Kick-off: standard-size coreless digital hobby servo

Our customer is a brand that sells model-car, boat and small-robot parts online. It needs a strong waterproof servo at 20,000 a year. Its returns come from jammed linkages, stripped gears, water, and leads pulled out during unpacking or fitting, so those come first.

**Performance at 7.4 V**
- Stall torque 2.47 N·m (25 kg·cm class); no-load speed 500°/s.
- Travel 120°.
- Hold 4 kg on a 20 mm horn, about 0.8 N·m, for minutes on end in a 25 °C room.
- Free play at the horn below 1°.
- Survive a jam for as long as the user leaves it powered. If the signal goes wrong, the output must not wind past its travel into the sensor.

**Fit**
- Standard tray: opening 41 × 20.5 mm, with a notch 8 mm wide and 5 mm deep at one end for the lead.
- Four fixings on 49.5 × 10 mm, in 4.5 mm rubber bushes. No longer than 60 mm over the fixings.
- No more than 17 mm above the tray's top face and 35 mm below it.
- Standard 25-tooth horns, 5.9 mm across, held by an M3 screw.
- Receiver supply of 6 to 7.4 V and standard pulse command, through a three-way JR plug at 2.54 mm pitch. The lead must reach 250 mm.
- Mass with lead: 75 g at most.

**Environment**
- Mud, splashes and a short dunk in a puddle.
- A 20 N tug on the lead must not reach the electronics.

The maker is a precision gear and plastics shop. It cannot hone a 2 mm bore, and has no reamer as small as 1.5 mm.

---

**What a stall does to the parts**

A jam is the governing load. At 2.47 N·m a 20 mm horn pushes sideways with 2.47/0.020 = 124 N. Holding 4 kg there takes 4 × 9.81 × 0.020 = 0.785 N·m, so the working load is about a third of stall.

The tray leaves little width. With walls of about 1 mm, the gears have some 18 mm.

**Motor and ratio**

I choose a bought coreless motor, 16 mm across and 19 long: 23,500 rpm, 1.55 Ω, 1.3 A continuous. Lead and bridge leave it 4.5 A and 13.3 mN·m at stall. A ratio of 271.2:1 gives 23,500/271.2 × 6 = 520°/s before drag. Torque before losses is 0.0133 × 271.2 = 3.61 N·m, so the train must pass 68%. I expect about 75%.

Three equal stages would need 6.5:1 each. A 10-tooth pinion then wants a 65-tooth wheel, 19.5 mm across at module 0.3, which is too wide. Four stages fit: 10:50, 13:47 and 10:50 at module 0.3, then 14:42 at module 0.4.

With every gear on its own axis, the centres alone span 9 + 9 + 9 + 11.2 = 38.2 mm, before the motor and the last wheel add their radii. So the stages fold back over three axes, at x = -10.2, -1.2 and 10 from the body's centre. The second wheel is a cup over a tower on the motor's axis. The first wheel reaches the motor pinion through a window in that tower. Overlapping wheels stand 0.45 mm apart.

**Teeth and shafts**

The last mesh carries 2.47/0.0084 = 294 N. On a 4.3 mm face that is 294/(4.3 × 0.4) = 171 MPa, or roughly 490 MPa at the root with a form factor near 0.35. Aluminium has no margin there, so the output gear is 42CrMo4 with hardened teeth. The three inner pinions and the third wheel are case-hardened 16MnCr5. The second wheel sees about 27 N and stays in 42CrMo4 as sold. The first sees about 9 N and is 7075 aluminium, against a brass motor pinion.

Each of the first three wheels is pressed on shortened teeth of its pinion, so tooth shape carries the torque and the press only centres and holds it.

The third gear turns with a 2 mm centre shaft. Both its meshes push the same way and put (294 × 6.2 + 117 × 2.45)/13 = 162 N on the lower bush, or 168 N with the force that parts the teeth. The shaft then bends at 168 × 4.65/0.785 = 995 MPa, so it is a hardened dowel. Brass bushes are reamed to 2.02 mm before pressing in, since nobody can hone them afterwards. The motor pinion's 1.48 mm bore is too small for the maker's reamers, so a 1.48 mm reamer must be bought.

**Output bearings**

Mesh and horn together load the upper bearing with up to 345 N or the lower with up to 210 N, depending on which way the horn points, over a 14.7 mm span. With 345 N above and 91 N below, plain bushes at a friction of 0.1 would cost 0.1 × (345 × 3 + 91 × 2.5) = 126 N·mm, 5% of the output and about half of my efficiency margin. I use ball bearings: a 618/6 (440 N static) above and a 618/5 (280 N) below.

**A metal waist between moulded ends**

At 1.3 A the motor loses 1.3² × 1.55 = 2.6 W. Through a 2 mm nylon wall round 13.4 mm of its length, that heat needs 2.6 × 0.002/(0.3 × 0.00067) = 26 K. Through aluminium the drop is negligible. Aluminium covers would weigh about twice as much as nylon ones (2.7 against 1.36 g/cm³) and eat into the 75 g. So the middle case alone is 6063-T6. It is extruded, because its section is constant, then sawn, rebated, bored for the motor and anodised.

The covers and the gear deck are PA6-GF30. The volume pays for moulds, which form the bosses, ribs and bearing seats in one shot. They ask for draft: 1° on most of the outside and 0.6° on most cores. The deck carries the motor, the sensor and the lower end of every shaft. Turned and hobbed bar suits the gears.

**Knowing the angle, and stopping**

A magnetic sensor would need its own board under the shaft, as the main board lies 13 mm lower. A potentiometer fits directly below the output. An acetal coupler grips its blade without play. Its 220° track covers the stops.

A 2.5 mm hardened peg under the output wheel meets two hooked walls of the deck at ±80°, 20° beyond the commanded travel. At stall it presses with 2.47/0.0061 = 405 N, or 405/(1.9 × 3.25) = 66 MPa on the nylon, as the way for the bearing leaves 1.9 mm of the seat's width. Mesh and peg then load the lower bearing with about 410 N, above its 280 N static rating, so a stall there may dent it. This stays open: past the travel, the current must stay below 280/410 = 68% of stall, or the bearing must be stronger.

**Electronics and wires**

One board lies beside the motor, pressed up against the case by a foam pad. Its controller reads pulse and potentiometer, and drives a four-transistor bridge. After 1.5 s of stall it cuts back to 1.3 A. It stops the motor when its own sensor reads over 70 °C, or if the wiper opens. Not in the model yet are a cut-back to 1.0 A, a stop at a case temperature of 60 °C, and a brake: once the wiper reads past the 120° travel, the controller is to short the motor through the bridge, then drive the output back.

Two short wires feed the motor. Three thin ones loop from the sensor to a keyed plug, so it can be connected outside the case. No wire crosses a moving joint. The lead is 300 mm long with its plug. A grommet with an inside flange holds it.

**Keeping water out**

There are nine O-rings: two round the case joints, one on the shaft and one under each of the six screws through the covers. The case rings are 0.5 mm cord in glands 0.38 deep. The deck hangs on the top screws, 0.1 mm clear of its rebate, so the top cover seats on aluminium alone.

**Assembly and service**

1. Press the wheels on their pinions. Fit bushes, lower bearing, potentiometer and motor to the deck.
2. Slide the first gear in sideways under the tower, then add the second, the output and the third. Grease them.
3. Fit the top cover with its two screws. The closed gearbox drops into the case.
4. Plug in the sensor, lay in the board and solder the motor's wires.
5. Close the bottom cover with four long screws, then test and store neutral.

For service, the long screws free the bottom cover. The motor's wires must be unsoldered before the gearbox comes out.

**Check against the brief**

- Stall torque 2.47 N·m: to be tested; needs 68%, about 75% expected.
- Speed 500°/s: to be tested; 520 before drag.
- Travel 120°: met, with stops at ±80°.
- Holding 4 kg: to be tested, and tight. At 1.3 A the case could settle near 70 °C, 10 K above the point where the controller should stop the motor, so the cut-back has to come down to 1.0 A. That holds 0.0133/4.5 × 271.2 = 0.80 N·m without friction, a shade over the 0.785 needed, and gear friction helps to hold a standing load. It warms the case by 45/1.3² = 27 K, to 52 °C. It can't lift the 4 kg again, though, as at 75% it raises only 0.60 N·m.
- Play below 1°: to be tested; about 0.6° expected, 0.27° of it in the teeth.
- Jam: current limited; endurance to be tested. Bare metal near 70 °C can burn the hand that frees the linkage, so the motor has to stop at a case temperature of 60 °C, which comes sooner in a hot model. That still burns in a 10 s grip, so the label must warn of it.
- Wrong signal: to be tested. The stops lie within the sensor's track, but whether they bear a stall isn't shown: the 66 MPa and the bending at the walls' roots must be checked against warm, damp nylon. A stall may also dent the lower bearing, and the stops won't bear repeated blows at full speed. So the controller must brake the motor once the wiper reads past the 120° travel; its run-on has to be measured against the 20° left.
- Tray: met; the body is 40.1 × 20.2 at its widest, with the film on its side, and the grommet stands out 4.1 mm into the notch.
- Length 54.4 mm: met.
- Height: met, 15.0 mm above the tray face and 30.4 below. The long screws' heads stand 0.6 mm below the base.
- Fixings (49.5 × 10 mm, 4.5 mm holes), horn (25 teeth on 5.9 mm, M3) and plug (three ways at 2.54 mm): met. Supply of 6 to 7.4 V and pulse command: to be tested. At 6 V, torque and speed fall by about a fifth.
- Lead: met, 300 mm.
- Mass: not shown. Motor 20, gears 19, case 10, mouldings 10, small parts 11 and lead wires 4 make about 74 g, before the board's components and grease. The steel wheels must be lightened, then the servo weighed.
- Mud, splashes and dunk: to be tested. The case rings are squeezed only 0.12 mm, because thicker cord would need a wider gland and leave less than the present 0.45 mm of wall outside it.
- 20 N tug: to be tested. Only the grommet's squeeze holds the wires, so a clamp inside must follow if they slip.

One more risk is run-out of the pressed wheels, as the first three meshes have only 0.04 mm of backlash. The first lot gets a roll test.

To do next:

1. Measure the case while it holds 4 kg and while it is jammed, and compare it with what the controller's own sensor reads. This holds up release.
2. Measure the run-on under braking. This holds up release too.

design.py (build123d, millimetres) builds the pieces and their assembly, and ends with product, the parts list, where each made piece names the folder of its shop programs. Its other words: bodies: what moves as one, the first standing still; joins: how the copies of a body hold; joints: a tree, each at 0 in the pose drawn; couples: gears, screws, belts and cables; cables: drawn only; order: each copy with the way it comes from, and how far; show: about six seconds of the product at work; stands: false if it is held, hung or bolted down; mounted: what a wall, door or bench holds; yearly: how many are made in a year; spec: the ratings, loads, sizes and flows of such a product; drives: what moves each axis; tools: tool points with their payload. Part 1 of 2:

FILE: design.py
"""Standard-size coreless digital servo, 25 kg cm class.

The case pieces are built in the servo's own frame: z runs from the base along the output axis,
x from the middle of the body toward the cable end."""
import math
from collections import namedtuple

from build123d import *


# ---- Case ----
LENGTH, WIDTH, HEIGHT, CORNER_R = 40, 20, 41, 1.5
CASE_Z0, CASE_Z1 = 4.5, 24  # the two ends of the aluminium
DECK_T = 2  # the top of the deck's plate is level with the aluminium's end
DECK_Z = CASE_Z1 - DECK_T
DRAFT, CORE_DRAFT = 1, 0.6
FIT = 0.05  # a side, round the spigots of the deck and the bottom cover
LEAD_IN = 0.3
ROOT_R = 0.3  # inside corners of the mouldings
OUTPUT_X, CENTRE_X = 10, -1.2
SCREW_X, SCREW_Y = 17.4, 7.4  # long screws, which pass inside the case seals
SCREW_HOLE, SCREW_PILOT = 1.9, 1.35
TOP_SCREW_X, TOP_SCREW_Y = 3.6, 7.55
SIDES = (1, -1)
CORNERS = [(i * SCREW_X, j * SCREW_Y) for i in SIDES for j in SIDES]
TOP_SCREWS = [(TOP_SCREW_X, j * TOP_SCREW_Y) for j in SIDES]

# ---- Gears: pinions are shifted out and wheels in by the same amount ----
Gear = namedtuple("Gear", "module teeth shift tip")
SMALL_PINION, LARGE_WHEEL = Gear(0.3, 10, 0.45, 3.76), Gear(0.3, 50, -0.45, 15.33)  # first and third stage
FIRST_PINION, SECOND_WHEEL = Gear(0.3, 13, 0.45, 4.7), Gear(0.3, 47, -0.45, 14.43)
THIRD_PINION, OUTPUT_WHEEL = Gear(0.4, 14, 0.25, 6.55), Gear(0.4, 42, -0.25, 17.3)
PRESSURE_ANGLE, BACKLASH = 20, 0.01  # backlash of each pinion and of the output wheel
WHEEL_BACKLASH = 0.03  # of the first three wheels, which takes up the scatter of the moulded seats
MOTOR_X = CENTRE_X - SMALL_PINION.module * (SMALL_PINION.teeth + LARGE_WHEEL.teeth) / 2
PIN_D, PIN_BORE = 2, 2.02  # centre shaft and second pinion's journals; the reamed bushes that they turn in
FIRST_BORE = 2.03  # runs on the centre shaft, and allows for the quench
SHAFT_SEAT = 2.03  # the centre shaft is bonded into the third pinion and turns with it
END_PLAY, FACE_GAP = 0.1, 0.45  # the float of each gear either way, and the room between wheels that overlap
EDGE = 0.15  # chamfer of the blanks
FIRST_STUB, FIRST_PILOT = 4.2, 3.6  # shortened teeth that carry a wheel, and the wheel's bore
SECOND_STUB, SECOND_PILOT = 3.3, 2.7
THIRD_STUB, THIRD_PILOT = 5.9, 5.1
STUB_PRESS, STUB_PLAY = 0.02, 0.02  # on the tips' diameter, and across a tooth
FIRST_FACE, SECOND_FACE, THIRD_FACE, OUTPUT_FACE = 1.1, 1.4, 2.3, 4.3  # of the wheels
BUSH_D, BUSH_H, BUSH_SEAT, LOWER_BUSH_Z = 4, 2.4, 3.96, 22.6
CUP_D, CUP_BORE, CUP_DEPTH = 9.8, 7.5, 4  # second wheel's hub, which covers the tower
FIRST_Z = LOWER_BUSH_Z + BUSH_H + END_PLAY / 2
SECOND_Z = FIRST_Z + FIRST_FACE + FACE_GAP
THIRD_Z = OUTPUT_Z = SECOND_Z + SECOND_FACE + FACE_GAP
GEAR_TOP = OUTPUT_Z + OUTPUT_FACE + FACE_GAP + THIRD_FACE
FIRST_H, THIRD_H, CUP_H = THIRD_Z - END_PLAY / 2 - FIRST_Z, GEAR_TOP - THIRD_Z, OUTPUT_Z + OUTPUT_FACE - SECOND_Z
UPPER_BUSH_Z, TOWER_BUSH_Z = GEAR_TOP + END_PLAY, SECOND_Z + CUP_DEPTH - END_PLAY - BUSH_H
BOSS_Z = UPPER_BUSH_Z + 0.25  # underside of the cover's bosses, and of the second gear's upper bush
JOURNAL_L = 2.3  # at each end of the second pinion
SECOND_PINION_Z = SECOND_Z + CUP_DEPTH - JOURNAL_L
SECOND_PINION_H = BOSS_Z - END_PLAY + JOURNAL_L - SECOND_PINION_Z
MOTOR_PINION_Z, MOTOR_PINION_H, MOTOR_PINION_BORE = 23.5, 2.8, 1.48
CENTRE_PIN_Z, CENTRE_PIN_L = 22.8, 16

# ---- Output gear; its heights count from the lower end of its shaft ----
Bearing = namedtuple("Bearing", "bore d w")
UPPER_BEARING, LOWER_BEARING = Bearing(6, 13, 3.5), Bearing(5, 11, 3)  # 618/6 and 618/5, open
UPPER_BEARING_Z, LOWER_BEARING_Z = GEAR_TOP + FACE_GAP, 21.5  # the lower one lies in the plane of the deck
BEARING_PRESS, JOURNAL_PLAY = 0.04, 0.01  # outer rings in the mouldings; ground g6 journals in the inner rings
UPPER_JOURNAL, LOWER_JOURNAL = UPPER_BEARING.bore - JOURNAL_PLAY, LOWER_BEARING.bore - JOURNAL_PLAY
SPLINE_D, SPLINE_ROOT, SPLINE_TEETH, SPLINE_L = 5.9, 5.35, 25, 3.8  # 25T horn standard
SPLINE_LAND, SPLINE_CHAMFER = 0.06, 0.4  # the floor of each 90 degree vee; the tip's lead-in
SPLINE_RELIEF = 0.5  # groove in which the vees run out
SEAL_LEAD_ANGLE = 20  # cone that leads the shaft seal from that groove onto the journal (ISO 3601-2)
HORN_THREAD, HORN_PITCH, HORN_DEPTH, HORN_DRILL_DEPTH, HORN_SINK = 3, 0.5, 6, 8, 3.5  # M3 horn screw
HUB_D, LOWER_HUB_D, HUB_ROOT_R = 6.6, 6.2, 0.5
OUTPUT_PLAY = 0.15  # along the axis, so that the covers never load the bearings
OUTPUT_H, WHEEL_H, HUB_H = (z - LOWER_BEARING_Z for z in (HEIGHT + SPLINE_L, OUTPUT_Z, UPPER_BEARING_Z - OUTPUT_PLAY))
SLOT_W, SLOT_L, SLOT_DEPTH = 2.7, 3.9, 3  # holds the coupler
COUPLER_PRESS, BLADE_PLAY = 0.04, 0.1  # in its slot; round the potentiometer's blade
GRIP_X, GRIP_R, GRIP_CRUSH = 0.6, 0.25, 0.04  # four ribs in the coupler, which press on the blade
PEG_D, PEG_L, PEG_R, STOP_ANGLE = 2.5, 8, 6.1, 80  # it hangs under the wheel
PEG_HOLE = 2.55  # bonded, as a press would crack the hardened wall
TRAVEL = 120

# ---- Top cover ----
SHOULDER_Z, CEILING_Z, POCKET_Z = 38, 36.8, 38.2
EAR_Z, EAR_T, EAR_SPAN, EAR_W = 29.8, 2.6, 54.4, 19
MOUNT_X, MOUNT_Y, MOUNT_D, MOUNT_SLOT = 49.5, 10, 4.5, 2.8  # standard servo mounting
GUSSET_L, GUSSET_H, GUSSET_W = 3.8, 2.3, 1.7
HOUSING_R, HOUSING_Z, HOUSING_SLOPE = 8.7, 39.2, 8  # raised gear housing
BOSS_STEPS = ((8, 39.6), (7.1, 40.3), (6.1, HEIGHT))  # radius and top of each step
PAD_D, PAD_Z, SHAFT_HOLE = 5.7, 40, 6.3
LABEL_X, LABEL_L, LABEL_W, LABEL_R, FILM_T = -10.2, 10.4, 13.8, 1, 0.1
FRAME_L, FRAME_Z, LABEL_Z, LABEL_GAP = 12.8, 39.7, 39.5, 0.2
TOP_SCREW_SEAT, TOP_SCREW_HOLE, TOP_SCREW_PILOT = 3.4, 1.6, 1.1
FOOT_BLEND, EAR_BLEND, EAR_EDGE = 0.45, 0.5, 0.2  # round the gear housing; at the ears' roots; on their edges
POST_R, POST_Z, POST_HOLE_Z = 1.5, 23.4, 34  # corner posts: they take the long screws, and their feet back the seal
BUSH_BOSS_D, BEARING_WALL = 6.4, 1.4
POCKET_X0, POCKET_X1, POCKET_W, RIB_T = -15.4, 0.4, 13, 1  # cored-out roof
PILLAR_W, PILLAR_Y, PILLAR_GROOVE = 3.6, 7.85, 1.9  # the top screws clamp the deck against these
TOP_RING_BORE, TOP_RING_CORD, TOP_GLAND_D, TOP_GLAND_H = 1.5, 0.4, 2.4, 0.3  # seals of the top screws
SHAFT_RING_BORE, SHAFT_RING_CORD, SHAFT_GLAND_D, SHAFT_GLAND_H = 5.8, 0.8, 7.3, 0.95

# ---- Middle case ----
CASE_WALL, REBATE_WALL = 1.2, 1.05
REBATE_L, REBATE_W = LENGTH - 2 * REBATE_WALL, WIDTH - 2 * REBATE_WALL
REBATE_R = REBATE_W / 2 - SCREW_Y
DECK_FLOAT = 0.1  # under the deck, which hangs on the top screws, so that the cover seats on the aluminium alone
REBATE_Z, LEDGE_Z = DECK_Z - DECK_FLOAT, 8.5  # floors of the upper and the lower rebate
RING_CORD, GLAND_W, GLAND_H = 0.5, 0.6, 0.38  # case seals, squeezed 24%; a land of 0.45 stays outside them
CRADLE_D, CRADLE_RAW, CRADLE_OUT = 16.05, 15.6, 18.5  # bored, as extruded, outside
END_SLOT, CHANNEL_WALL, CHANNEL_MOUTH = 2.5, 1.1, 1.4
PATCH_X, PATCH_Z, PATCH_L, PATCH_W, PATCH_R = -0.7, 13.4, 28, 9.4, 0.2

# ---- Gear deck ----
SPIGOT_L, SPIGOT_W, SPIGOT_R = REBATE_L - 2 * FIT, REBATE_W - 2 * FIT, REBATE_R - FIT
RIM_T, RIM_Z, RIM_GAP = 0.9, 25.5, 0.2  # locates the top cover, between its posts and pillars
TOWER_D, TOWER_BORE, TOWER_WINDOW = 7, 4.4, 1
BUSH_PROUD = 0.3  # out of their bosses, as thrust faces
BEARING_LEDGE_D, BEARING_LEDGE_T = 8.6, 0.8  # bears on the outer ring alone
LUG_X0, LUG_X1 = 5.6, 14  # the ends of the stops for the peg
FIRST_GEAR_WAY = 2.3  # the first gear comes down so far off its axis, and slides under the tower
DECK_BOSS_D, DECK_BOSS_H = 3.2, 1.2  # under the top screws

# ---- Motor and potentiometer ----
MOTOR_D, MOTOR_L, MOTOR_SHAFT, NOSE_D, NOSE_H = 16, 19, 1.5, 5, 1
MOTOR_SCREW_Y, MOTOR_SCREW_D, MOTOR_SCREW_L, MOTOR_THREAD_L = 5.5, 1.6, 4, 3.2
MOTOR_TAG_X, MOTOR_TAG_Y, MOTOR_TAG_H = 3, 5.5, 1.5
POT_D, POT_H, POT_SHAFT, POT_BLADE, POT_BLADE_W = 11, 4, 3, 1, 2.2
POT_EAR_W, POT_EAR_T, POT_KEY_W, POT_KEY_L, POT_KEY_H = 3.4, 1, 2, 1.2, 2.6  # two ears, and the key that clocks it
POT_SCREW_R, POT_SCREW_ANGLE, POT_SCREW_L = 7.3, 68, 6
POT_BOSS_D, POT_TAG_Y, POT_TAG_PITCH, POT_TAG_H = 3.6, 3.8, 1.5, 1.5
POT_Z = LOWER_BEARING_Z - BEARING_LEDGE_T - END_PLAY - POT_H
POT_SCREWS = [(OUTPUT_X + POT_SCREW_R * math.cos(math.radians(POT_SCREW_ANGLE)),
               j * POT_SCREW_R * math.sin(math.radians(POT_SCREW_ANGLE))) for j in SIDES]

# ---- Bottom cover, grommet, board and lead ----
BASE_R, STEP_Z, STEP_X, STEP_Y = 0.7, 0.8, 15.3, 5.3  # the screw heads lie in stepped corners
FLOOR_T, LIP_Z, CORNER_LIP_Z, LIP_LEAD = 1, 5.9, 5.1, 0.2
SCREW_RING_CORD, SCREW_GLAND_D, SCREW_GLAND_H = 0.4, 2.7, 0.3  # seals of the long screws
BOARD_T, BOARD_X0, BOARD_GAP = 1, -4, 0.4
FOAM_X, FOAM_L, FOAM_W = 3, 7, 8  # presses the board against its ledge
BOARD_Z = LEDGE_Z - BOARD_T
WIRE_D, WIRE_Z = 1.5, 2.4  # 22 AWG
WIRE_GRIP, WIRE_WEB = 1.3, 0.5  # the grommet's bores, and the slit between them
NECK_W, NECK_SQUEEZE, FLANGE_W, FLANGE_T = 5.9, 0.15, 7.6, 0.9
COLLAR_W, COLLAR_H, COLLAR_T = 6.7, 3.6, 1.1
TAPER_L, TAPER_ROOT, TAPER_TIP = 3, (6.2, 3.1), (5.5, 2.7)
SEAM_W, SEAM_H = 0.4, 0.1  # the raised seam down each narrow side
LEAD_PADS = [(8.2, k * 2.2) for k in (1, 0, -1)]  # ground, supply, command
BRIDGE_X = 2.9  # the row of transistors, which leaves the sensor plug's length free before its socket
MOTOR_PADS = [(BRIDGE_X - 4, j * 6.5) for j in SIDES]
SOCKET_X, SOCKET_Y = 9.8, 5.45  # the mouth of the sensor's socket, which looks toward the motor
SOCKET_L, SOCKET_W, SOCKET_H = 4.25, 5, 2.9  # JST SH, three ways
SENSOR_PLUG_L, SENSOR_PLUG_W, SENSOR_PLUG_T, SENSOR_PLUG_OUT, SENSOR_PITCH = 5, 4, 1.9, 2, 1
SENSOR_WIRE_D, LOOP_X, LOOP_Y, LOOP_Z = 0.6, 1.4, -6, 12.4  # the sensor lead's service loop
PLUG_L, PLUG_W, PLUG_T, PLUG_PITCH = 14, 7.9, 2.6, 2.54  # JR servo plug
LEAD_L = 300

# ---- Cross-recessed screws ----
Screw = namedtuple("Screw", "d length head_d head_h point")
TOP_SCREW = Screw(1.4, 18, 2.7, 1.16, 1.1)
LONG_SCREW = Screw(1.7, 30, 3.2, 1.41, 1.36)
MOTOR_SCREW = Screw(MOTOR_SCREW_D, MOTOR_SCREW_L, 3.2, 1.3, 0.2)
POT_SCREW = LONG_SCREW._replace(length=POT_SCREW_L)

POSE = Pos(0, 0, EAR_SPAN / 2) * Rot(0, -90, 0)
ON_BASE = (Align.CENTER, Align.CENTER, Align.MIN)


def level(z):
    return Plane.XY.offset(z)


def polar(radius, degrees):
    return (radius * math.cos(math.radians(degrees)), radius * math.sin(math.radians(degrees)))


def section(points):
    """Half of a turned piece's section, from (radius, z) points."""
    with BuildSketch(Plane.XZ) as half:
        with BuildLine():
            Polyline(points, close=True)
        make_face()
    return half.sketch


def teeth_outline(gear, tip=None, backlash=BACKLASH):
    """Involute teeth with round roots; one tooth lies on +x."""
    alpha, pitch_r = math.radians(PRESSURE_ANGLE), gear.module * gear.teeth / 2
    base_r, root_r = pitch_r * math.cos(alpha), pitch_r + gear.module * (gear.shift - 1.25)
    tip_r = tip / 2 if tip else pitch_r + gear.module * (gear.shift + 1)
    thickness = gear.module * (math.pi / 2 + 2 * gear.shift * math.tan(alpha)) - backlash
    foot_r = max(base_r, root_r + 0.25 * gear.module)
    flank = []
    for k in range(5):
        r = foot_r + (tip_r - foot_r) * (k / 4) ** 1.5
        roll = math.acos(min(1, base_r / r))
        flank.append((r, math.degrees(thickness / (2 * pitch_r) + math.tan(alpha) - alpha - math.tan(roll) + roll)))
    step, foot, land = 360 / gear.teeth, flank[0][1], flank[-1][1]
    with BuildLine() as pitch:
        Spline([polar(r, -half) for r, half in flank])
        ThreePointArc(polar(tip_r, -land), (tip_r, 0), polar(tip_r, land))
        Spline([polar(r, half) for r, half in reversed(flank)])
        ThreePointArc(polar(foot_r, foot), polar(root_r, step / 2), polar(foot_r, step - foot))
    with BuildSketch() as outline:
        make_face([edge.rotate(Axis.Z, k * step) for k in range(gear.teeth) for edge in pitch.edges()])
    return outline.sketch


def spigot_outline():
    """What fits a rebate of the middle case. It runs outside the long screws, and backs the seal all round."""
    with BuildSketch() as outline:
        RectangleRounded(SPIGOT_L, SPIGOT_W, SPIGOT_R)
    return outline.sketch


def notched_outline(inset=0.0):
    """The spigot's outline drawn in by inset, with its corners notched round the long screws."""
    notch_r = SCREW_HOLE / 2 + FIT + inset
    with BuildSketch() as outline:
        Rectangle(SPIGOT_L - 2 * inset, SPIGOT_W - 2 * inset)
        with Locations([(x + math.copysign(2, x), y + math.copysign(2, y)) for x, y in CORNERS]):
            RectangleRounded(4 + 2 * notch_r, 4 + 2 * notch_r, notch_r, mode=Mode.SUBTRACT)
    return outline.sketch


def post_outline():
    with BuildSketch() as outline:
        with Locations([(x + math.copysign(1, x), y + math.copysign(1, y)) for x, y in CORNERS]):
            RectangleRounded(2 + 2 * POST_R, 2 + 2 * POST_R, POST_R)
    return outline.sketch


def lead_in(x, y, z, d, way=1, size=LEAD_IN):
    """Chamfer at the mouth of a bore that runs up (way 1) or down (way -1) from z."""
    return Solid.make_cone(d / 2 + size, d / 2 - 0.1, size + 0.1, Plane((x, y, z), z_dir=(0, 0, way)))


def drafted_pin(x, y, z0, z1, d):
    """The room that a core pin leaves: d across at z0, and narrowing toward z1."""
    tip_r = d / 2 - abs(z1 - z0) * math.tan(math.radians(CORE_DRAFT))
    return Solid.make_cone(d / 2, tip_r, abs(z1 - z0), Plane((x, y, z0), z_dir=(0, 0, z1 - z0)))


# ---------------------------------------------------------------- top cover
def top_cover_skin():
    with BuildPart() as housing:  # rises over the gears, round the output
        with BuildSketch(level(SHOULDER_Z)):
            with Locations((OUTPUT_X - (OUTPUT_X - LABEL_X) / 2, 0)):
                Rectangle(OUTPUT_X - LABEL_X, 2 * HOUSING_R)
            with Locations((OUTPUT_X, 0)):
                Circle(HOUSING_R)
        extrude(amount=HOUSING_Z - SHOULDER_Z, taper=HOUSING_SLOPE)
        fillet(housing.edges().group_by(Axis.Z)[-1].filter_by_position(Axis.X, LABEL_X + 1, LENGTH), 0.9)
    with BuildPart() as frame:  # holds the label
        with BuildSketch(level(SHOULDER_Z)):
            with Locations((LABEL_X, 0)):
                RectangleRounded(FRAME_L, 2 * HOUSING_R, 1.3)
        extrude(amount=FRAME_Z - SHOULDER_Z, taper=HOUSING_SLOPE)
        fillet(frame.edges().group_by(Axis.Z)[-1], 0.6)
    with BuildPart() as boss:
        foot = SHOULDER_Z
        for radius, top in BOSS_STEPS:
            with BuildSketch(level(foot)):
                with Locations((OUTPUT_X, 0)):
                    Circle(radius + (top - foot) * math.tan(math.radians(HOUSING_SLOPE)) / 2)
            extrude(amount=top - foot, taper=HOUSING_SLOPE)
            fillet(boss.edges().group_by(Axis.Z)[-1], 0.25)
            foot = top
    with BuildPart() as gusset:
        with BuildSketch(Plane.YZ.offset(LENGTH / 2 - 0.5)):
            with Locations((0, EAR_Z + EAR_T + GUSSET_H)):
                Trapezoid(GUSSET_W + 0.6, 2 * GUSSET_H, 90 - 5, align=(Align.CENTER, Align.MAX))
            fillet(vertices().group_by(Axis.Y)[-1], GUSSET_W / 2 - 0.1)
        extrude(amount=2 * GUSSET_L, dir=(GUSSET_L + 0.5, 0, -GUSSET_H))
        split(bisect_by=level(EAR_Z + EAR_T / 2))
        mirror(about=Plane.YZ)
    with BuildPart() as ears:
        with BuildSketch(level(EAR_Z)):
            RectangleRounded(EAR_SPAN, EAR_W, 0.4)
        extrude(amount=EAR_T, taper=DRAFT)
        with BuildSketch(level(EAR_Z)):  # mounting holes, open to the tips for rubber bushes
            with GridLocations(MOUNT_X, MOUNT_Y, 2, 2):
                Circle(MOUNT_D / 2)
            with GridLocations(EAR_SPAN, MOUNT_Y, 2, 2):
                Rectangle(EAR_SPAN - MOUNT_X, MOUNT_SLOT)
        extrude(amount=EAR_T, mode=Mode.SUBTRACT)
        fillet([e for e in ears.edges() if abs(e.center().X) > MOUNT_X / 2 + 1 and abs(e.length - EAR_T) < 0.01 and abs(e.center().Y) < EAR_W / 2 - 1], 0.25)
        fillet(ears.edges().group_by(Axis.Z)[-1], EAR_EDGE)
    swell = (EAR_Z - CASE_Z1) * math.tan(math.radians(CORE_DRAFT))  # the skirt ends flush with the aluminium
    with BuildPart() as skin:
        with BuildSketch(level(EAR_Z), mode=Mode.PRIVATE) as waist:
            RectangleRounded(LENGTH + 2 * swell, WIDTH + 2 * swell, CORNER_R + swell)
        extrude(waist.sketch, SHOULDER_Z - EAR_Z, taper=DRAFT)
        fillet(skin.edges().group_by(Axis.Z)[-1], 0.5)
        extrude(waist.sketch, CASE_Z1 - EAR_Z, taper=CORE_DRAFT)
        with BuildSketch(Plane.XZ):  # blends at the ears' roots
            with Locations((0, EAR_Z + EAR_T)):
                Rectangle(LENGTH + 2 * EAR_BLEND, 2 * EAR_BLEND)
                with Locations([(side * (LENGTH / 2 + EAR_BLEND), EAR_BLEND) for side in SIDES]):
                    Circle(EAR_BLEND, mode=Mode.SUBTRACT)
        extrude(amount=WIDTH / 2 - CORNER_R, both=True)
        add([ears.part, gusset.part, housing.part, frame.part])
        foot = skin.faces().filter_by(Plane.XY).filter_by_position(Axis.Z, SHOULDER_Z - 0.01, SHOULDER_Z + 0.01)[0].inner_wires()[0]
        fillet(foot.edges(), FOOT_BLEND)
        add(boss.part)
        with BuildSketch(level(SHOULDER_Z)):  # pad over the centre shaft
            with Locations((CENTRE_X, 0)):
                Circle(PAD_D / 2 + 0.15)
        extrude(amount=PAD_Z - SHOULDER_Z, taper=5)
        fillet([e for e in skin.edges().filter_by(GeomType.CIRCLE) if abs(e.center().Z - PAD_Z) < 0.01], 0.2)
        with BuildSketch(level(LABEL_Z)):
            with Locations((LABEL_X, 0)):
                RectangleRounded(LABEL_L + 2 * LABEL_GAP, LABEL_W + 2 * LABEL_GAP, LABEL_R + LABEL_GAP)
        extrude(amount=1, mode=Mode.SUBTRACT)
        for x, y in TOP_SCREWS:
            add(drafted_pin(x, y, HEIGHT, SHOULDER_Z, TOP_SCREW_SEAT), mode=Mode.SUBTRACT)
    return skin.part


def top_cover_room():
    """The gear room, with the posts and bosses that stand in it"""
    with BuildPart() as room:
        with BuildSketch(level(CASE_Z1)):
            RectangleRounded(REBATE_L, REBATE_W, REBATE_R)
        extrude(amount=CEILING_Z - CASE_Z1, taper=CORE_DRAFT)
        fillet(room.edges().group_by(Axis.Z)[-1], ROOT_R)
        with BuildSketch(level(CEILING_Z)):
            with Locations(((POCKET_X0 + POCKET_X1) / 2, 0)):
                RectangleRounded(POCKET_X1 - POCKET_X0, POCKET_W, 1.5)
        extrude(amount=POCKET_Z - CEILING_Z, taper=5)
        fillet(room.edges().group_by(Axis.Z)[-1], ROOT_R)
        with BuildSketch(level(CASE_Z1)):  # corner posts; the deck is drawn up against them and the pillars
            add(post_outline())
            with Locations([(x, math.copysign(PILLAR_Y + 1, y)) for x, y in TOP_SCREWS]):  # pillars beside the top screws
                RectangleRounded(PILLAR_W, 2, ROOT_R)
        extrude(amount=CEILING_Z - CASE_Z1, taper=-CORE_DRAFT, mode=Mode.SUBTRACT)
        with BuildSketch(level(BOSS_Z)):  # bosses of the bushes and the bearing, tied by ribs
            with Locations((CENTRE_X, 0), (MOTOR_X, 0)):
                Circle(BUSH_BOSS_D / 2)
                Rectangle(RIB_T, WIDTH)
            with Locations((OUTPUT_X, 0)):
                Circle(UPPER_BEARING.d / 2 + BEARING_WALL)
            Rectangle(LENGTH, RIB_T)
        extrude(amount=POCKET_Z - BOSS_Z, mode=Mode.SUBTRACT)
        add([drafted_pin(x, y, CASE_Z1, CEILING_Z, PILLAR_GROOVE) for x, y in TOP_SCREWS])
        seat, seat_h = UPPER_BEARING.d - BEARING_PRESS, UPPER_BEARING_Z + UPPER_BEARING.w - BOSS_Z
        with Locations((MOTOR_X, 0, BOSS_Z)):
            Cylinder(BUSH_SEAT / 2, BUSH_H, align=ON_BASE)
        with Locations((CENTRE_X, 0, BOSS_Z)):  # bush seat, and room for the shaft's end
            Cylinder(BUSH_SEAT / 2, UPPER_BUSH_Z + BUSH_H - BOSS_Z, align=ON_BASE)
            Cylinder(PIN_D / 2 + 0.2, CENTRE_PIN_Z + CENTRE_PIN_L + 0.3 - BOSS_Z, align=ON_BASE)
        with Locations((OUTPUT_X, 0, BOSS_Z)):  # bearing seat, relief over the inner ring, and the shaft seal's gland
            Cylinder(seat / 2, seat_h, align=ON_BASE)
            Cylinder(seat / 2 - 1, seat_h + 0.15, align=ON_BASE)
            Cylinder(SHAFT_GLAND_D / 2, seat_h + SHAFT_GLAND_H, align=ON_BASE)
        add([lead_in(x, 0, BOSS_Z, d) for x, d in ((CENTRE_X, BUSH_SEAT), (MOTOR_X, BUSH_SEAT), (OUTPUT_X, seat))])
        for x, y in CORNERS:
            add([drafted_pin(x, y, POST_Z, POST_HOLE_Z, SCREW_PILOT + 0.05), lead_in(x, y, POST_Z, SCREW_PILOT)])
    return room.part


def make_top_cover():
    with BuildPart() as cover:
        add(top_cover_skin())
        with BuildSketch(level(CASE_Z1)):  # the posts' feet are the corners of the spigot, of which the deck gives the sides
            add(post_outline())
            add(spigot_outline(), mode=Mode.INTERSECT)
        extrude(amount=POST_Z - CASE_Z1, taper=5)
        add(top_cover_room(), mode=Mode.SUBTRACT)
        with Locations((OUTPUT_X, 0, HEIGHT)):
            Hole(SHAFT_HOLE / 2, HEIGHT - SHOULDER_Z)
        with Locations([(x, y, SHOULDER_Z) for x, y in TOP_SCREWS]):
            CounterBoreHole(TOP_SCREW_HOLE / 2, TOP_GLAND_D / 2, TOP_GLAND_H, SHOULDER_Z - CEILING_Z)
    return cover.part


# ---------------------------------------------------------------- middle case
def case_profile():
    """The extrusion: a thin sleeve with the motor's cradle and two screw channels"""
    room_l, room_w, hole_r = LENGTH - 2 * CASE_WALL, WIDTH - 2 * CASE_WALL, SCREW_HOLE / 2
    with BuildSketch() as board_room:
        with Locations((MOTOR_X, 0)):
            Rectangle(room_l / 2 - MOTOR_X, room_w, align=(Align.MIN, Align.CENTER))
            Circle(CRADLE_OUT / 2, mode=Mode.SUBTRACT)
        fillet(board_room.vertices().group_by(Axis.X)[0], 1)
        for side in SIDES:
            with Locations((SCREW_X, side * SCREW_Y)):
                Circle(hole_r + CHANNEL_WALL, mode=Mode.SUBTRACT)
                Circle(hole_r)
                Rectangle(4, CHANNEL_MOUTH, rotation=side * 45, align=(Align.MAX, Align.CENTER))
        lips = [v for v in board_room.vertices() if abs(math.hypot(v.X - SCREW_X, abs(v.Y) - SCREW_Y) - hole_r - CHANNEL_WALL) < 0.01]
        fillet(lips, 0.4)
    with BuildSketch() as motor_room:
        with Locations(((END_SLOT - room_l) / 2, 0)):
            RectangleRounded(END_SLOT, room_w, hole_r)
        with Locations((MOTOR_X, 0)):
            Circle(CRADLE_RAW / 2)
        fillet([v for v in motor_room.vertices() if abs(v.X - END_SLOT + room_l / 2) < 0.01 and abs(v.Y) < room_w / 2 - 2], 0.4)
    with BuildSketch() as profile:
        RectangleRounded(LENGTH, WIDTH, CORNER_R)
        add([board_room.sketch, motor_room.sketch], mode=Mode.SUBTRACT)
    return profile.sketch


def make_middle_case():
    with BuildPart() as case:
        extrude(case_profile().moved(Pos(0, 0, CASE_Z0)), CASE_Z1 - CASE_Z0)
        with Locations((MOTOR_X, 0, CASE_Z1)):
            Hole(CRADLE_D / 2)
        for end, floor in ((CASE_Z1, REBATE_Z), (CASE_Z0, LEDGE_Z)):  # rebates and seal glands
            with BuildSketch(level(end)):
                RectangleRounded(REBATE_L, REBATE_W, REBATE_R)
            extrude(amount=floor - end, mode=Mode.SUBTRACT)
            with BuildSketch(level(end)):
                RectangleRounded(REBATE_L + 2 * GLAND_W, REBATE_W + 2 * GLAND_W, REBATE_R + GLAND_W)
            extrude(amount=math.copysign(GLAND_H, floor - end), mode=Mode.SUBTRACT)
    return case.part


# ---------------------------------------------------------------- gear deck
def tower_room():
    """Room for the motor's nose and pinion, with the window that the first wheel reaches through"""
    with BuildPart() as room:
        with BuildSketch(level(DECK_Z)):
            with Locations((MOTOR_X + TOWER_WINDOW, 0)):
                Rectangle(TOWER_D / 2 - TOWER_WINDOW + 2 * FIT, TOWER_D, align=(Align.MIN, Align.CENTER))
        extrude(amount=SECOND_Z - DECK_Z, taper=CORE_DRAFT)
        add(drafted_pin(MOTOR_X, 0, DECK_Z, SECOND_Z, TOWER_BORE))
        with Locations((MOTOR_X, 0, DECK_Z)):
            Cylinder(NOSE_D / 2, NOSE_H + 0.2, align=ON_BASE)  # without play, as it is open toward the first wheel
        add(lead_in(MOTOR_X, 0, DECK_Z, NOSE_D))
    return room.part


def stop_lugs():
    """Two walls that end in a hook round the peg; they leave a way for the bearing and for the first gear"""
    seat_r = PEG_D / 2 + FIT
    with BuildPart() as lugs:
        with BuildSketch(level(CASE_Z1)):
            with Locations((LUG_X0, 0)):
                Rectangle(LUG_X1 - LUG_X0, SPIGOT_W / 2, align=(Align.MIN, Align.MIN))
            with Locations(Location((OUTPUT_X, 0), STOP_ANGLE) * Pos(PEG_R, 0)):  # the peg's seat, and its way there
                Circle(seat_r, mode=Mode.SUBTRACT)
                with Locations((seat_r, 0)):
                    Rectangle(WIDTH, WIDTH, align=(Align.MAX, Align.MAX), mode=Mode.SUBTRACT)
            with Locations((OUTPUT_X, 0)):
                Circle(LOWER_BEARING.d / 2 + FIT, mode=Mode.SUBTRACT)
            with Locations((CENTRE_X + FIRST_GEAR_WAY, 0)):
                Circle(LARGE_WHEEL.tip / 2 + EDGE, mode=Mode.SUBTRACT)
        extrude(amount=OUTPUT_Z - FACE_GAP - CASE_Z1, taper=CORE_DRAFT)
        mirror(about=Plane.XZ)
    return lugs.part


def make_gear_deck():
    """Carries the motor, the potentiometer and the lower end of every shaft"""
    seat, seat_top, ring_d = LOWER_BEARING.d - BEARING_PRESS, LOWER_BEARING_Z + LOWER_BEARING.w, LOWER_BEARING.d + 2 * BEARING_WALL
    ear_z, bush_top, tower_top = POT_Z + POT_EAR_T, LOWER_BUSH_Z + BUSH_H - BUSH_PROUD, TOWER_BUSH_Z + BUSH_H - BUSH_PROUD
    with BuildPart() as deck:
        extrude(notched_outline().moved(Pos(0, 0, DECK_Z)), RIM_Z - DECK_Z)
        chamfer(deck.edges().group_by(Axis.Z)[0] + deck.edges().group_by(Axis.Z)[-1], LEAD_IN)
        with BuildSketch(level(POST_Z)):  # steps on which the cover's posts land
            with Locations(CORNERS):
                Rectangle(2 * (POST_R + RIM_GAP), 2 * (POST_R + RIM_GAP))
        extrude(amount=RIM_Z - POST_Z, mode=Mode.SUBTRACT)
        with BuildSketch(level(CASE_Z1)):  # tray; its rim is open where the cover's pillars land
            Rectangle(SPIGOT_L - 2 * RIM_T, SPIGOT_W - 2 * RIM_T)
            with Locations(TOP_SCREWS):
                Rectangle(PILLAR_W + 2 * RIM_GAP, PILLAR_W)
        extrude(amount=RIM_Z - CASE_Z1, mode=Mode.SUBTRACT)
        with BuildSketch(level(CASE_Z1)):  # the bearing's boss, which carries the stops, tied to the centre bush across the last mesh
            with Locations((OUTPUT_X, 0)):
                Circle(PEG_R + PEG_D / 2 + RIM_T / 2)
                Rectangle(OUTPUT_X - CENTRE_X, BUSH_D, align=(Align.MAX, Align.CENTER))
        extrude(amount=seat_top - CASE_Z1)
        add([drafted_pin(CENTRE_X, 0, CASE_Z1, bush_top, BUSH_BOSS_D), drafted_pin(MOTOR_X, 0, DECK_Z, tower_top, TOWER_D)])
        add(tower_room(), mode=Mode.SUBTRACT)
        add([drafted_pin(OUTPUT_X, 0, DECK_Z, ear_z, ring_d)] + [drafted_pin(x, y, DECK_Z, ear_z, POT_BOSS_D) for x, y in POT_SCREWS])
        with BuildSketch(level(DECK_Z)):  # bosses of the top screws, flatted to pass the aluminium's wall
            with Locations(TOP_SCREWS):
                Circle(DECK_BOSS_D / 2)
            Rectangle(LENGTH, WIDTH - 2 * CASE_WALL - 2 * EDGE, mode=Mode.INTERSECT)
        extrude(amount=-DECK_BOSS_H)
        pocket = drafted_pin(OUTPUT_X, 0, ear_z, LOWER_BEARING_Z - BEARING_LEDGE_T, POT_D + 0.15)  # the potentiometer's pilot
        add([pocket, lead_in(OUTPUT_X, 0, ear_z, POT_D)], mode=Mode.SUBTRACT)
        with Locations((OUTPUT_X - POT_D / 2, 0, ear_z)):  # notch for its key
            Box(4, POT_KEY_W + FIT, POT_KEY_H - POT_EAR_T + LEAD_IN, align=ON_BASE, mode=Mode.SUBTRACT)
        add([drafted_pin(x, y, ear_z, POT_Z + POT_SCREW_L + 0.6, SCREW_PILOT + 0.05) for x, y in POT_SCREWS], mode=Mode.SUBTRACT)
        with Locations((OUTPUT_X, 0, seat_top)):
            CounterBoreHole(BEARING_LEDGE_D / 2, seat / 2, LOWER_BEARING.w, LOWER_BEARING.w + BEARING_LEDGE_T)
        with Locations((CENTRE_X, 0, bush_top), (MOTOR_X, 0, tower_top)):
            Hole(BUSH_SEAT / 2, BUSH_H - BUSH_PROUD)
        with Locations((CENTRE_X, 0, LOWER_BUSH_Z)):  # leaves a ledge for the bush
            Hole(BUSH_D / 2 - 0.5)
        mouths = ((OUTPUT_X, seat_top, seat), (CENTRE_X, bush_top, BUSH_SEAT), (MOTOR_X, tower_top, BUSH_SEAT))
        add([lead_in(x, 0, z, d, -1) for x, z, d in mouths], mode=Mode.SUBTRACT)
        add(stop_lugs())
        with Locations([(x, y, CASE_Z1) for x, y in TOP_SCREWS]):
            Hole(TOP_SCREW_PILOT / 2, DECK_T + DECK_BOSS_H)
        with Locations([(MOTOR_X, side * MOTOR_SCREW_Y, CASE_Z1) for side in SIDES]):
            Hole(MOTOR_SCREW_D / 2 + 0.1, DECK_T)
    return deck.part


# ---------------------------------------------------------------- bottom cover and grommet
def make_bottom_cover():
    with BuildPart() as cover:
        with BuildSketch(level(CASE_Z0)):
            RectangleRounded(LENGTH, WIDTH, CORNER_R)
        extrude(amount=-CASE_Z0, taper=DRAFT)
        fillet(cover.edges().group_by(Axis.Z)[0], BASE_R)
        with BuildSketch():  # stepped corners
            with GridLocations(2 * STEP_X + 10, 2 * STEP_Y + 10, 2, 2):
                RectangleRounded(10, 10, SCREW_X - STEP_X - 0.1)
        extrude(amount=STEP_Z, taper=5, mode=Mode.SUBTRACT)
        extrude(spigot_outline().moved(Pos(0, 0, CASE_Z0)), LIP_Z - CASE_Z0)  # lip, which backs the seal
        chamfer(cover.edges().group_by(Axis.Z)[-1], LIP_LEAD)
        with BuildSketch(level(CORNER_LIP_Z)):  # where it is thin, round the screws, it is low
            add(post_outline())
        extrude(amount=LIP_Z - CORNER_LIP_Z, mode=Mode.SUBTRACT)
        with BuildSketch(level(FLOOR_T)):  # tray
            add(notched_outline(RIM_T + 0.1))
            with GridLocations(2 * STEP_X + 10 - 2 * RIM_T, 2 * STEP_Y + 10 - 2 * RIM_T, 2, 2):
                RectangleRounded(10, 10, SCREW_X - STEP_X + RIM_T - 0.1, mode=Mode.SUBTRACT)
        extrude(amount=STEP_Z + 0.8, mode=Mode.SUBTRACT)
        fillet(cover.faces().filter_by(Plane.XY).filter_by_position(Axis.Z, FLOOR_T, FLOOR_T).sort_by(SortBy.AREA)[-1].edges(), ROOT_R)
        extrude(notched_outline(RIM_T).moved(Pos(0, 0, BOARD_Z)), FLOOR_T + STEP_Z + 0.8 - BOARD_Z, taper=CORE_DRAFT, mode=Mode.SUBTRACT)
        add(drafted_pin(MOTOR_X, 0, LIP_Z, FLOOR_T + STEP_Z + 0.8, MOTOR_D + 0.25), mode=Mode.SUBTRACT)  # clears the motor
        with BuildSketch(Plane.YZ.offset(SPIGOT_L / 2 - 2)):  # cable notch
            with Locations((0, FLOOR_T)):
                Trapezoid(NECK_W, BOARD_Z, 90 + DRAFT, align=(Align.CENTER, Align.MIN))
        extrude(amount=4, mode=Mode.SUBTRACT)
        add([drafted_pin(x, y, CORNER_LIP_Z, STEP_Z, SCREW_HOLE) for x, y in CORNERS], mode=Mode.SUBTRACT)
        with Locations([(x, y, STEP_Z) for x, y in CORNERS]):  # glands of the screw seals
            Cylinder(SCREW_GLAND_D / 2, SCREW_GLAND_H, align=ON_BASE, mode=Mode.SUBTRACT)
    return cover.part


def grommet_bore(beyond=0):
    """Way for the flat lead, tight on each wire at the tip, where it seals and grips"""
    tip_x = LENGTH / 2 + COLLAR_T + TAPER_L
    length = tip_x - (SPIGOT_L / 2 - RIM_T - FLANGE_T) + beyond
    with BuildPart() as bore:
        with BuildSketch(Plane.YZ.offset(tip_x)):
            with Locations((0, WIRE_Z)):
                Rectangle(2 * WIRE_D, WIRE_WEB)
        extrude(amount=-length, taper=-CORE_DRAFT)
        with BuildSketch(Plane.YZ.offset(tip_x)):
            with Locations([(k * WIRE_D, WIRE_Z) for k in (-1, 0, 1)]):
                Circle(WIRE_GRIP / 2)
        extrude(amount=-length, taper=-CORE_DRAFT)
    return bore.part


def make_grommet():
    wall_x, collar_x = SPIGOT_L / 2 - RIM_T, LENGTH / 2 + COLLAR_T
    with BuildPart() as grommet:
        with BuildSketch(Plane.YZ.offset(LENGTH / 2)):
            with Locations((0, WIRE_Z)):
                RectangleRounded(COLLAR_W, COLLAR_H, 0.4)
        extrude(amount=COLLAR_T)
        fillet(grommet.faces().sort_by(Axis.X)[-1].edges(), 0.2)
        for x, (width, height) in ((collar_x, TAPER_ROOT), (collar_x + TAPER_L, TAPER_TIP)):
            with BuildSketch(Plane.YZ.offset(x)):
                with Locations((0, WIRE_Z)):
                    RectangleRounded(width, height, 0.4)
        loft()
        with BuildSketch(level(WIRE_Z)):  # raised seam
            sides = [(LENGTH / 2 + 0.2, COLLAR_W), (collar_x - 0.2, COLLAR_W), (collar_x, TAPER_ROOT[0]), (collar_x + TAPER_L, TAPER_TIP[0])]
            Polygon(*[(x, j * (width / 2 + SEAM_H)) for j in (-1, 1) for x, width in sides[::-j]], align=None)
        extrude(amount=SEAM_W / 2, both=True)
        neck_w, foot = NECK_W + 2 * NECK_SQUEEZE, FLOOR_T - NECK_SQUEEZE
        for x0, x1, width, z0, z1 in ((wall_x, LENGTH / 2, neck_w, foot, CASE_Z0),  # neck, squeezed into the notch
                                      (wall_x, SPIGOT_L / 2, neck_w, foot, LIP_Z),  # carries the lip on behind the seal
                                      (wall_x - FLANGE_T, wall_x, FLANGE_W, FLOOR_T, CASE_Z0)):  # takes the lead's pull
            with Locations(((x0 + x1) / 2, 0, z0)):
                Box(x1 - x0, width, z1 - z0, align=ON_BASE)
        add(grommet_bore(), mode=Mode.SUBTRACT)
    return grommet.part


# ---------------------------------------------------------------- gears
def pinion_blank(gear, height, stub, stub_h, hole):
    """Section of a pinion whose upper end is turned down to carry a wheel."""
    bore, tip, seat = hole / 2, gear.tip / 2, stub / 2
    return [(bore, EDGE), (bore + EDGE, 0), (tip - EDGE, 0), (tip, EDGE), (tip, height - stub_h), (seat, height - stub_h),
            (seat, height - EDGE), (seat - EDGE, height), (bore + EDGE, height), (bore, height - EDGE)]


def second_pinion_blank():
    """Solid, with a journal at each end; from the end that carries the wheel."""
    pin, tip, seat, top = PIN_D / 2, SMALL_PINION.tip / 2, SECOND_STUB / 2, SECOND_PINION_H
    end, shoulder = top - JOURNAL_L, top - JOURNAL_L - (CUP_H - CUP_DEPTH)
    return [(pin - EDGE, top), (pin, top - EDGE), (pin, end), (seat - EDGE, end), (seat, end - EDGE), (seat, shoulder), (tip, shoulder),
            (tip, JOURNAL_L + EDGE), (tip - EDGE, JOURNAL_L), (pin, JOURNAL_L), (pin, EDGE), (pin - EDGE, 0)]


def wheel_blank(gear, face, pilot):
    bore, tip = pilot / 2, gear.tip / 2
    return [(bore, 0), (tip - EDGE, 0), (tip, EDGE), (tip, face - EDGE), (tip - EDGE, face), (bore + EDGE, face), (bore, face - EDGE)]


def cup_blank():
    bore, tip, hub, room = SECOND_PILOT / 2, SECOND_WHEEL.tip / 2, CUP_D / 2, CUP_BORE / 2
    return [(bore, CUP_DEPTH), (room, CUP_DEPTH), (room, EDGE), (room + EDGE, 0), (tip - EDGE, 0), (tip, EDGE), (tip, SECOND_FACE - EDGE),
            (tip - EDGE, SECOND_FACE), (hub, SECOND_FACE), (hub, CUP_H - LEAD_IN), (hub - LEAD_IN, CUP_H), (bore + EDGE, CUP_H), (bore, CUP_H - EDGE)]


def socket_outline(pinion, stub):
    """Toothed hole of a wheel, tight on the tips of its pinion's shortened teeth and free on their flanks."""
    return teeth_outline(pinion, stub - STUB_PRESS, BACKLASH - STUB_PLAY)


def make_first_pinion():
    with BuildPart() as pinion:
        revolve(section(pinion_blank(FIRST_PINION, FIRST_H, FIRST_STUB, FIRST_FACE, FIRST_BORE)), Axis.Z)
        extrude(teeth_outline(FIRST_PINION), FIRST_H, mode=Mode.INTERSECT)
    return pinion.part


def make_second_pinion():
    with BuildPart() as pinion:
        revolve(section(second_pinion_blank() + [(0, 0), (0, SECOND_PINION_H)]), Axis.Z)
        extrude(teeth_outline(SMALL_PINION), SECOND_PINION_H, mode=Mode.INTERSECT)
    return pinion.part


def make_third_pinion():
    with BuildPart() as pinion:
        revolve(section(pinion_blank(THIRD_PINION, THIRD_H, THIRD_STUB, THIRD_FACE, SHAFT_SEAT)), Axis.Z)
        extrude(teeth_outline(THIRD_PINION), THIRD_H, mode=Mode.INTERSECT)
    return pinion.part


def make_motor_pinion():
    bore, tip, top = MOTOR_PINION_BORE / 2, SMALL_PINION.tip / 2, MOTOR_PINION_H
    with BuildPart() as pinion:
        revolve(section([(bore, 0), (tip - EDGE, 0), (tip, EDGE), (tip, top - EDGE), (tip - EDGE, top), (bore + EDGE, top), (bore, top - EDGE)]), Axis.Z)
        extrude(teeth_outline(SMALL_PINION), top, mode=Mode.INTERSECT)
    return pinion.part


def make_first_wheel():
    with BuildPart() as wheel:
        revolve(section(wheel_blank(LARGE_WHEEL, FIRST_FACE, FIRST_PILOT)), Axis.Z)
        extrude(teeth_outline(LARGE_WHEEL, backlash=WHEEL_BACKLASH), FIRST_FACE, mode=Mode.INTERSECT)
        extrude(socket_outline(FIRST_PINION, FIRST_STUB), FIRST_FACE, mode=Mode.SUBTRACT)
    return wheel.part


def make_second_wheel():
    with BuildPart() as wheel:
        revolve(section(cup_blank()), Axis.Z)
        extrude(teeth_outline(SECOND_WHEEL, backlash=WHEEL_BACKLASH), CUP_H, mode=Mode.INTERSECT)
        extrude(socket_outline(SMALL_PINION, SECOND_STUB), CUP_H, mode=Mode.SUBTRACT)
    return wheel.part


def make_third_wheel():
    with BuildPart() as wheel:
        revolve(section(wheel_blank(LARGE_WHEEL, THIRD_FACE, THIRD_PILOT)), Axis.Z)
        extrude(teeth_outline(LARGE_WHEEL, backlash=WHEEL_BACKLASH), THIRD_FACE, mode=Mode.INTERSECT)
        extrude(socket_outline(THIRD_PINION, THIRD_STUB), THIRD_FACE, mode=Mode.SUBTRACT)
    return wheel.part


def output_outside():
    """Outside of the output gear, from the spline's tip down to the end of the lower journal."""
    tip, spline, groove, upper, lower = (d / 2 for d in (OUTPUT_WHEEL.tip, SPLINE_D, SPLINE_ROOT - 0.05, UPPER_JOURNAL, LOWER_JOURNAL))
    root, neck, face = OUTPUT_H - SPLINE_L, OUTPUT_H - SPLINE_L - SPLINE_RELIEF, WHEEL_H + OUTPUT_FACE
    cone = EDGE / math.tan(math.radians(SEAL_LEAD_ANGLE))
    return [(spline - SPLINE_CHAMFER, OUTPUT_H), (spline, OUTPUT_H - SPLINE_CHAMFER), (spline, root), (groove, root), (groove, neck),
            (upper - EDGE, neck), (upper, neck - cone), (upper, HUB_H), (HUB_D / 2, HUB_H), (HUB_D / 2, face), (tip - EDGE, face), (tip, face - EDGE),
            (tip, WHEEL_H + EDGE), (tip - EDGE, WHEEL_H), (LOWER_HUB_D / 2, WHEEL_H), (LOWER_HUB_D / 2, LOWER_BEARING.w), (lower, LOWER_BEARING.w),
            (lower, EDGE), (lower - EDGE, 0)]


def spline_outline():
    """The 25 straight vees, drawn on to where their flanks meet outside the shaft."""
    step, root = 360 / SPLINE_TEETH, SPLINE_ROOT / 2
    land = math.degrees(math.atan(SPLINE_LAND / 2 / root))
    c, s = polar(1, step / 2)
    crest = (root - SPLINE_LAND / 2) / (c - s)
    with BuildSketch() as outline:
        Polygon(*[polar(r, k * step + angle) for k in range(SPLINE_TEETH) for r, angle in ((root, -land), (root, land), (crest, step / 2))], align=None)
    return outline.sketch

def make_output_gear():
    core, thread = (HORN_THREAD - HORN_PITCH) / 2, HORN_THREAD / 2
    floor, thread_end = OUTPUT_H - HORN_DRILL_DEPTH, OUTPUT_H - HORN_DEPTH
    bore = [(0, 0), (0, floor - core / math.tan(math.radians(59))), (core, floor), (core, thread_end), (thread, thread_end),
            (thread, OUTPUT_H - HORN_SINK / 2 + thread), (HORN_SINK / 2, OUTPUT_H)]
    with BuildPart() as gear:
        revolve(section(output_outside() + bore), Axis.Z)
        for z in (WHEEL_H, WHEEL_H + OUTPUT_FACE):
            fillet(gear.edges().filter_by(GeomType.CIRCLE).filter_by_position(Axis.Z, z - 0.01, z + 0.01).sort_by(SortBy.RADIUS)[0], HUB_ROOT_R)
        extrude(teeth_outline(OUTPUT_WHEEL), OUTPUT_H, mode=Mode.INTERSECT)
        with BuildSketch(level(OUTPUT_H)):
            Circle(SPLINE_D)
            add(spline_outline(), mode=Mode.SUBTRACT)
        extrude(amount=-SPLINE_L, mode=Mode.SUBTRACT)
        with BuildSketch():  # slot for the coupler
            SlotOverall(SLOT_L, SLOT_W)
        extrude(amount=SLOT_DEPTH, mode=Mode.SUBTRACT)
        with Locations((PEG_R, 0, WHEEL_H + OUTPUT_FACE)):
            Hole(PEG_HOLE / 2, OUTPUT_FACE)
    return gear.part


def coupler_bore():
    """Way for the potentiometer's blade, between four crush ribs"""
    length, width = POT_BLADE_W + BLADE_PLAY, POT_BLADE + BLADE_PLAY
    with BuildPart() as bore:
        with BuildSketch():
            RectangleRounded(length, width, 0.15)
            with GridLocations(2 * GRIP_X, POT_BLADE + 2 * (GRIP_R - GRIP_CRUSH), 2, 2):
                Circle(GRIP_R, mode=Mode.SUBTRACT)
        extrude(amount=SLOT_DEPTH)
        with BuildSketch():  # lead-in
            Rectangle(length + 2 * LEAD_IN, width + 2 * LEAD_IN)
        extrude(amount=2 * LEAD_IN, taper=40)
    return bore.part


def make_coupler():
    """Sits in the output's slot, and grips the potentiometer's blade without play"""
    with BuildPart() as coupler:
        with BuildSketch():
            SlotOverall(SLOT_L + COUPLER_PRESS, SLOT_W + COUPLER_PRESS)
        extrude(amount=SLOT_DEPTH)
        chamfer(coupler.edges().group_by(Axis.Z)[-1], LEAD_IN)
        add(coupler_bore(), mode=Mode.SUBTRACT)
    return coupler.part


def bush_section():
    bore, outside = PIN_BORE / 2, BUSH_D / 2
    return [(bore, EDGE), (bore + EDGE, 0), (outside - EDGE, 0), (outside, EDGE), (outside, BUSH_H - EDGE), (outside - EDGE, BUSH_H),
            (bore + EDGE, BUSH_H), (bore, BUSH_H - EDGE)]


def make_bush():
    """Its outside is knurled, and drawn smooth"""
    with BuildPart() as bush:
        revolve(section(bush_section()), Axis.Z)
    return bush.part


# ---------------------------------------------------------------- board and films
def board_outline():
    """Fills the cable end of the lower rebate and is hollowed round the motor"""
    with BuildSketch() as outline:
        add(notched_outline())
        with Locations((BOARD_X0, 0)):
            Rectangle(LENGTH, WIDTH, align=(Align.MAX, Align.CENTER), mode=Mode.SUBTRACT)
        with Locations((MOTOR_X, 0)):
            Circle(MOTOR_D / 2 + BOARD_GAP, mode=Mode.SUBTRACT)
    return outline.sketch


def make_board():
    with BuildPart() as board:
        extrude(board_outline(), BOARD_T)
    return board.part


def make_label():
    with BuildPart() as label:
        with BuildSketch():
            RectangleRounded(LABEL_L, LABEL_W, LABEL_R)
        extrude(amount=FILM_T)
    return label.part


def make_side_film():
    with BuildPart() as film:
        with BuildSketch():
            RectangleRounded(PATCH_L, PATCH_W, PATCH_R)
        extrude(amount=FILM_T)
    return film.part


# ---------------------------------------------------------------- bought parts
def make_motor_can():
    """Can, brush cap, and the magnet on its bearing tube; the face lies on z = 0"""
    can, tube, bore = MOTOR_D / 2, NOSE_D / 2, MOTOR_SHAFT / 2 + 0.02
    with BuildPart() as motor:
        revolve(section([(bore, NOSE_H), (tube - 0.2, NOSE_H), (tube, NOSE_H - 0.2), (tube, 0), (can - 0.4, 0), (can, -0.4),
                         (can, 0.4 - MOTOR_L), (can - 0.4, -MOTOR_L), (tube, -MOTOR_L), (tube - 0.4, -MOTOR_L - 0.8), (bore, -MOTOR_L - 0.8),
                         (bore, 1.2 - MOTOR_L), (can - 1, 1.2 - MOTOR_L), (can - 1, -MOTOR_THREAD_L - 0.4), (tube, -MOTOR_THREAD_L - 0.4),
                         (tube, -4.2), (can - 2.2, -4.2), (can - 2.2, 4.6 - MOTOR_L), (bore, 4.6 - MOTOR_L)]), Axis.Z)
        with Locations([(0, side * MOTOR_SCREW_Y) for side in SIDES]):
            Hole(MOTOR_SCREW_D / 2, MOTOR_THREAD_L)
        with Locations([(MOTOR_TAG_X, side * MOTOR_TAG_Y, -MOTOR_L - MOTOR_TAG_H) for side in SIDES]):  # solder tags
            Box(0.3, 1.4, MOTOR_TAG_H, align=ON_BASE)
    return motor.part


def make_motor_rotor():
    """Shaft, commutator and the self-supporting winding"""
    can, shaft, tip = MOTOR_D / 2, MOTOR_SHAFT / 2, MOTOR_PINION_Z + MOTOR_PINION_H - DECK_Z
    with BuildPart() as rotor:
        revolve(section([(0, tip), (shaft - EDGE, tip), (shaft, tip - EDGE), (shaft, 4.5 - MOTOR_L), (1.5, 4.5 - MOTOR_L), (1.5, 4.1 - MOTOR_L),
                         (can - 1.95, 4.1 - MOTOR_L), (can - 1.95, -4.2), (can - 1.25, -4.2), (can - 1.25, 3.1 - MOTOR_L), (1.5, 3.1 - MOTOR_L),
                         (1.5, 1.3 - MOTOR_L), (shaft, 1.3 - MOTOR_L), (shaft, -MOTOR_L - 0.5), (0, -MOTOR_L - 0.5)]), Axis.Z)
    return rotor.part


def make_potentiometer_body():
    """Stands on z = 0, tags downward; its key and its ears let it in one way only"""
    with BuildPart() as body:
        Cylinder(POT_D / 2, POT_H, align=ON_BASE)
        chamfer(body.edges().group_by(Axis.Z)[-1], LEAD_IN)
        with BuildSketch():  # ears
            with PolarLocations(POT_SCREW_R, 2, -POT_SCREW_ANGLE, 4 * POT_SCREW_ANGLE):
                Circle(POT_EAR_W / 2)
                Rectangle(POT_EAR_W, POT_EAR_W, align=(Align.MAX, Align.CENTER))
                Circle(SCREW_HOLE / 2, mode=Mode.SUBTRACT)
        extrude(amount=POT_EAR_T)
        with Locations((-POT_D / 2, 0)):  # key
            Box(2 * POT_KEY_L, POT_KEY_W, POT_KEY_H, align=ON_BASE)
        chamfer(body.edges().filter_by(Axis.X).filter_by_position(Axis.Z, POT_KEY_H - 0.01, POT_KEY_H + 0.01), LEAD_IN)
        with Locations((0, 0, POT_H)):
            Hole(POT_SHAFT / 2 + 0.02, POT_H - 1)
        with Locations([(k * POT_TAG_PITCH, POT_TAG_Y, -POT_TAG_H) for k in (-1, 0, 1)]):
            Box(0.8, 0.3, POT_TAG_H, align=ON_BASE)
    return body.part


def make_potentiometer_shaft():
    """Its blade keys into the coupler"""
    blade_z, tip = LOWER_BEARING_Z - 0.3 - POT_Z, LOWER_BEARING_Z + SLOT_DEPTH - 0.3 - POT_Z
    with BuildPart() as shaft:
        with Locations((0, 0, 1.05)):
            Cylinder(POT_SHAFT / 2, blade_z - 1.05, align=ON_BASE)
        with BuildSketch(level(blade_z)):
            Circle(POT_BLADE_W / 2)
            Rectangle(POT_SHAFT, POT_BLADE, mode=Mode.INTERSECT)
        extrude(amount=tip - blade_z)
        chamfer(shaft.edges().group_by(Axis.Z)[-1].filter_by(GeomType.LINE), LEAD_IN)
    return shaft.part


def make_bearing_inner_ring(bearing):
    """Drawn without its raceway"""
    bore, land, w = bearing.bore / 2, bearing.bore / 2 + (bearing.d - bearing.bore) / 7, bearing.w
    with BuildPart() as ring:
        revolve(section([(bore, EDGE), (bore + EDGE, 0), (land, 0), (land, w), (bore + EDGE, w), (bore, w - EDGE)]), Axis.Z)
    return ring.part


def make_bearing_outer_ring(bearing):
    """Balls and cage are drawn as part of it"""
    wall, out, w = (bearing.d - bearing.bore) / 7, bearing.d / 2, bearing.w
    gap = bearing.bore / 2 + wall + 0.05
    with BuildPart() as ring:
        revolve(section([(gap, 0.2), (out - wall, 0.2), (out - wall, 0), (out - EDGE, 0), (out, EDGE), (out, w - EDGE), (out - EDGE, w),
                         (out - wall, w), (out - wall, w - 0.2), (gap, w - 0.2)]), Axis.Z)
    return ring.part


def make_dowel(d, length):
    """Hardened and ground"""
    with BuildPart() as pin:
        Cylinder(d / 2, length, align=ON_BASE)
        chamfer(pin.edges().filter_by(GeomType.CIRCLE), EDGE)
    return pin.part


def make_pan_screw(d, length, head_d, head_h, point):
    """Cross-recessed; the head bears on z = 0, and the thread is drawn as a plain shank"""
    with BuildPart() as screw:
        Cylinder(head_d / 2, head_h, align=ON_BASE)
        fillet(screw.edges().group_by(Axis.Z)[-1], head_h / 2)
        revolve(section([(0, 0), (d / 2, 0), (d / 2, point - length), (max(0.1 * d, d / 2 - point), -length), (0, -length)]), Axis.Z)
        for plane in (Plane.XZ, Plane.YZ):
            with BuildSketch(plane):
                with Locations((0, 0.3 * head_h)):
                    Trapezoid(0.66 * head_d, 0.7 * head_h, 55, rotation=180, align=(Align.CENTER, Align.MAX))
            extrude(amount=0.07 * head_d, both=True, mode=Mode.SUBTRACT)
    return screw.part


def make_o_ring(bore, cord):
    """Round cord, as it is bought"""
    with BuildPart() as ring:
        Torus((bore + cord) / 2, cord / 2)
    return ring.part


def make_case_ring():
    """An O-ring as it lies round a spigot, stretched 2%"""
    with BuildPart() as ring:
        with BuildSketch(mode=Mode.PRIVATE) as path:
            RectangleRounded(SPIGOT_L + RING_CORD, SPIGOT_W + RING_CORD, SPIGOT_R + RING_CORD / 2)
        with BuildSketch(Plane.YZ):
            with Locations(((SPIGOT_W + RING_CORD) / 2, 0)):
                Circle(RING_CORD / 2)
        sweep(path=path.wire())
    return ring.part


def make_board_pad():
    """9 thick as bought, and drawn as it sits, squeezed by 28%"""
    with BuildPart() as pad:
        Box(FOAM_L, FOAM_W, BOARD_Z - FLOOR_T, align=ON_BASE)
    return pad.part


def make_plug():
    """The wires enter at x = 0; two bevels key it"""
    with BuildPart() as plug:
        Box(PLUG_L, PLUG_W, PLUG_T, align=(Align.MIN, Align.CENTER, Align.MIN))
        chamfer(plug.edges().filter_by(Axis.X).group_by(Axis.Z)[-1], 0.6)
        for x, size, depth in ((0, WIRE_D + 0.2, 4), (PLUG_L, 0.9, -6)):
            with BuildSketch(Plane.YZ.offset(x)):
                with Locations([(k * PLUG_PITCH, PLUG_T / 2) for k in (-1, 0, 1)]):
                    Rectangle(size, size)
            extrude(amount=depth, mode=Mode.SUBTRACT)
        with Locations([(PLUG_L - 4.5, k * PLUG_PITCH, PLUG_T) for k in (-1, 0, 1)]):  # latch windows
            Box(2.5, 1.4, 0.8, mode=Mode.SUBTRACT)
    return plug.part
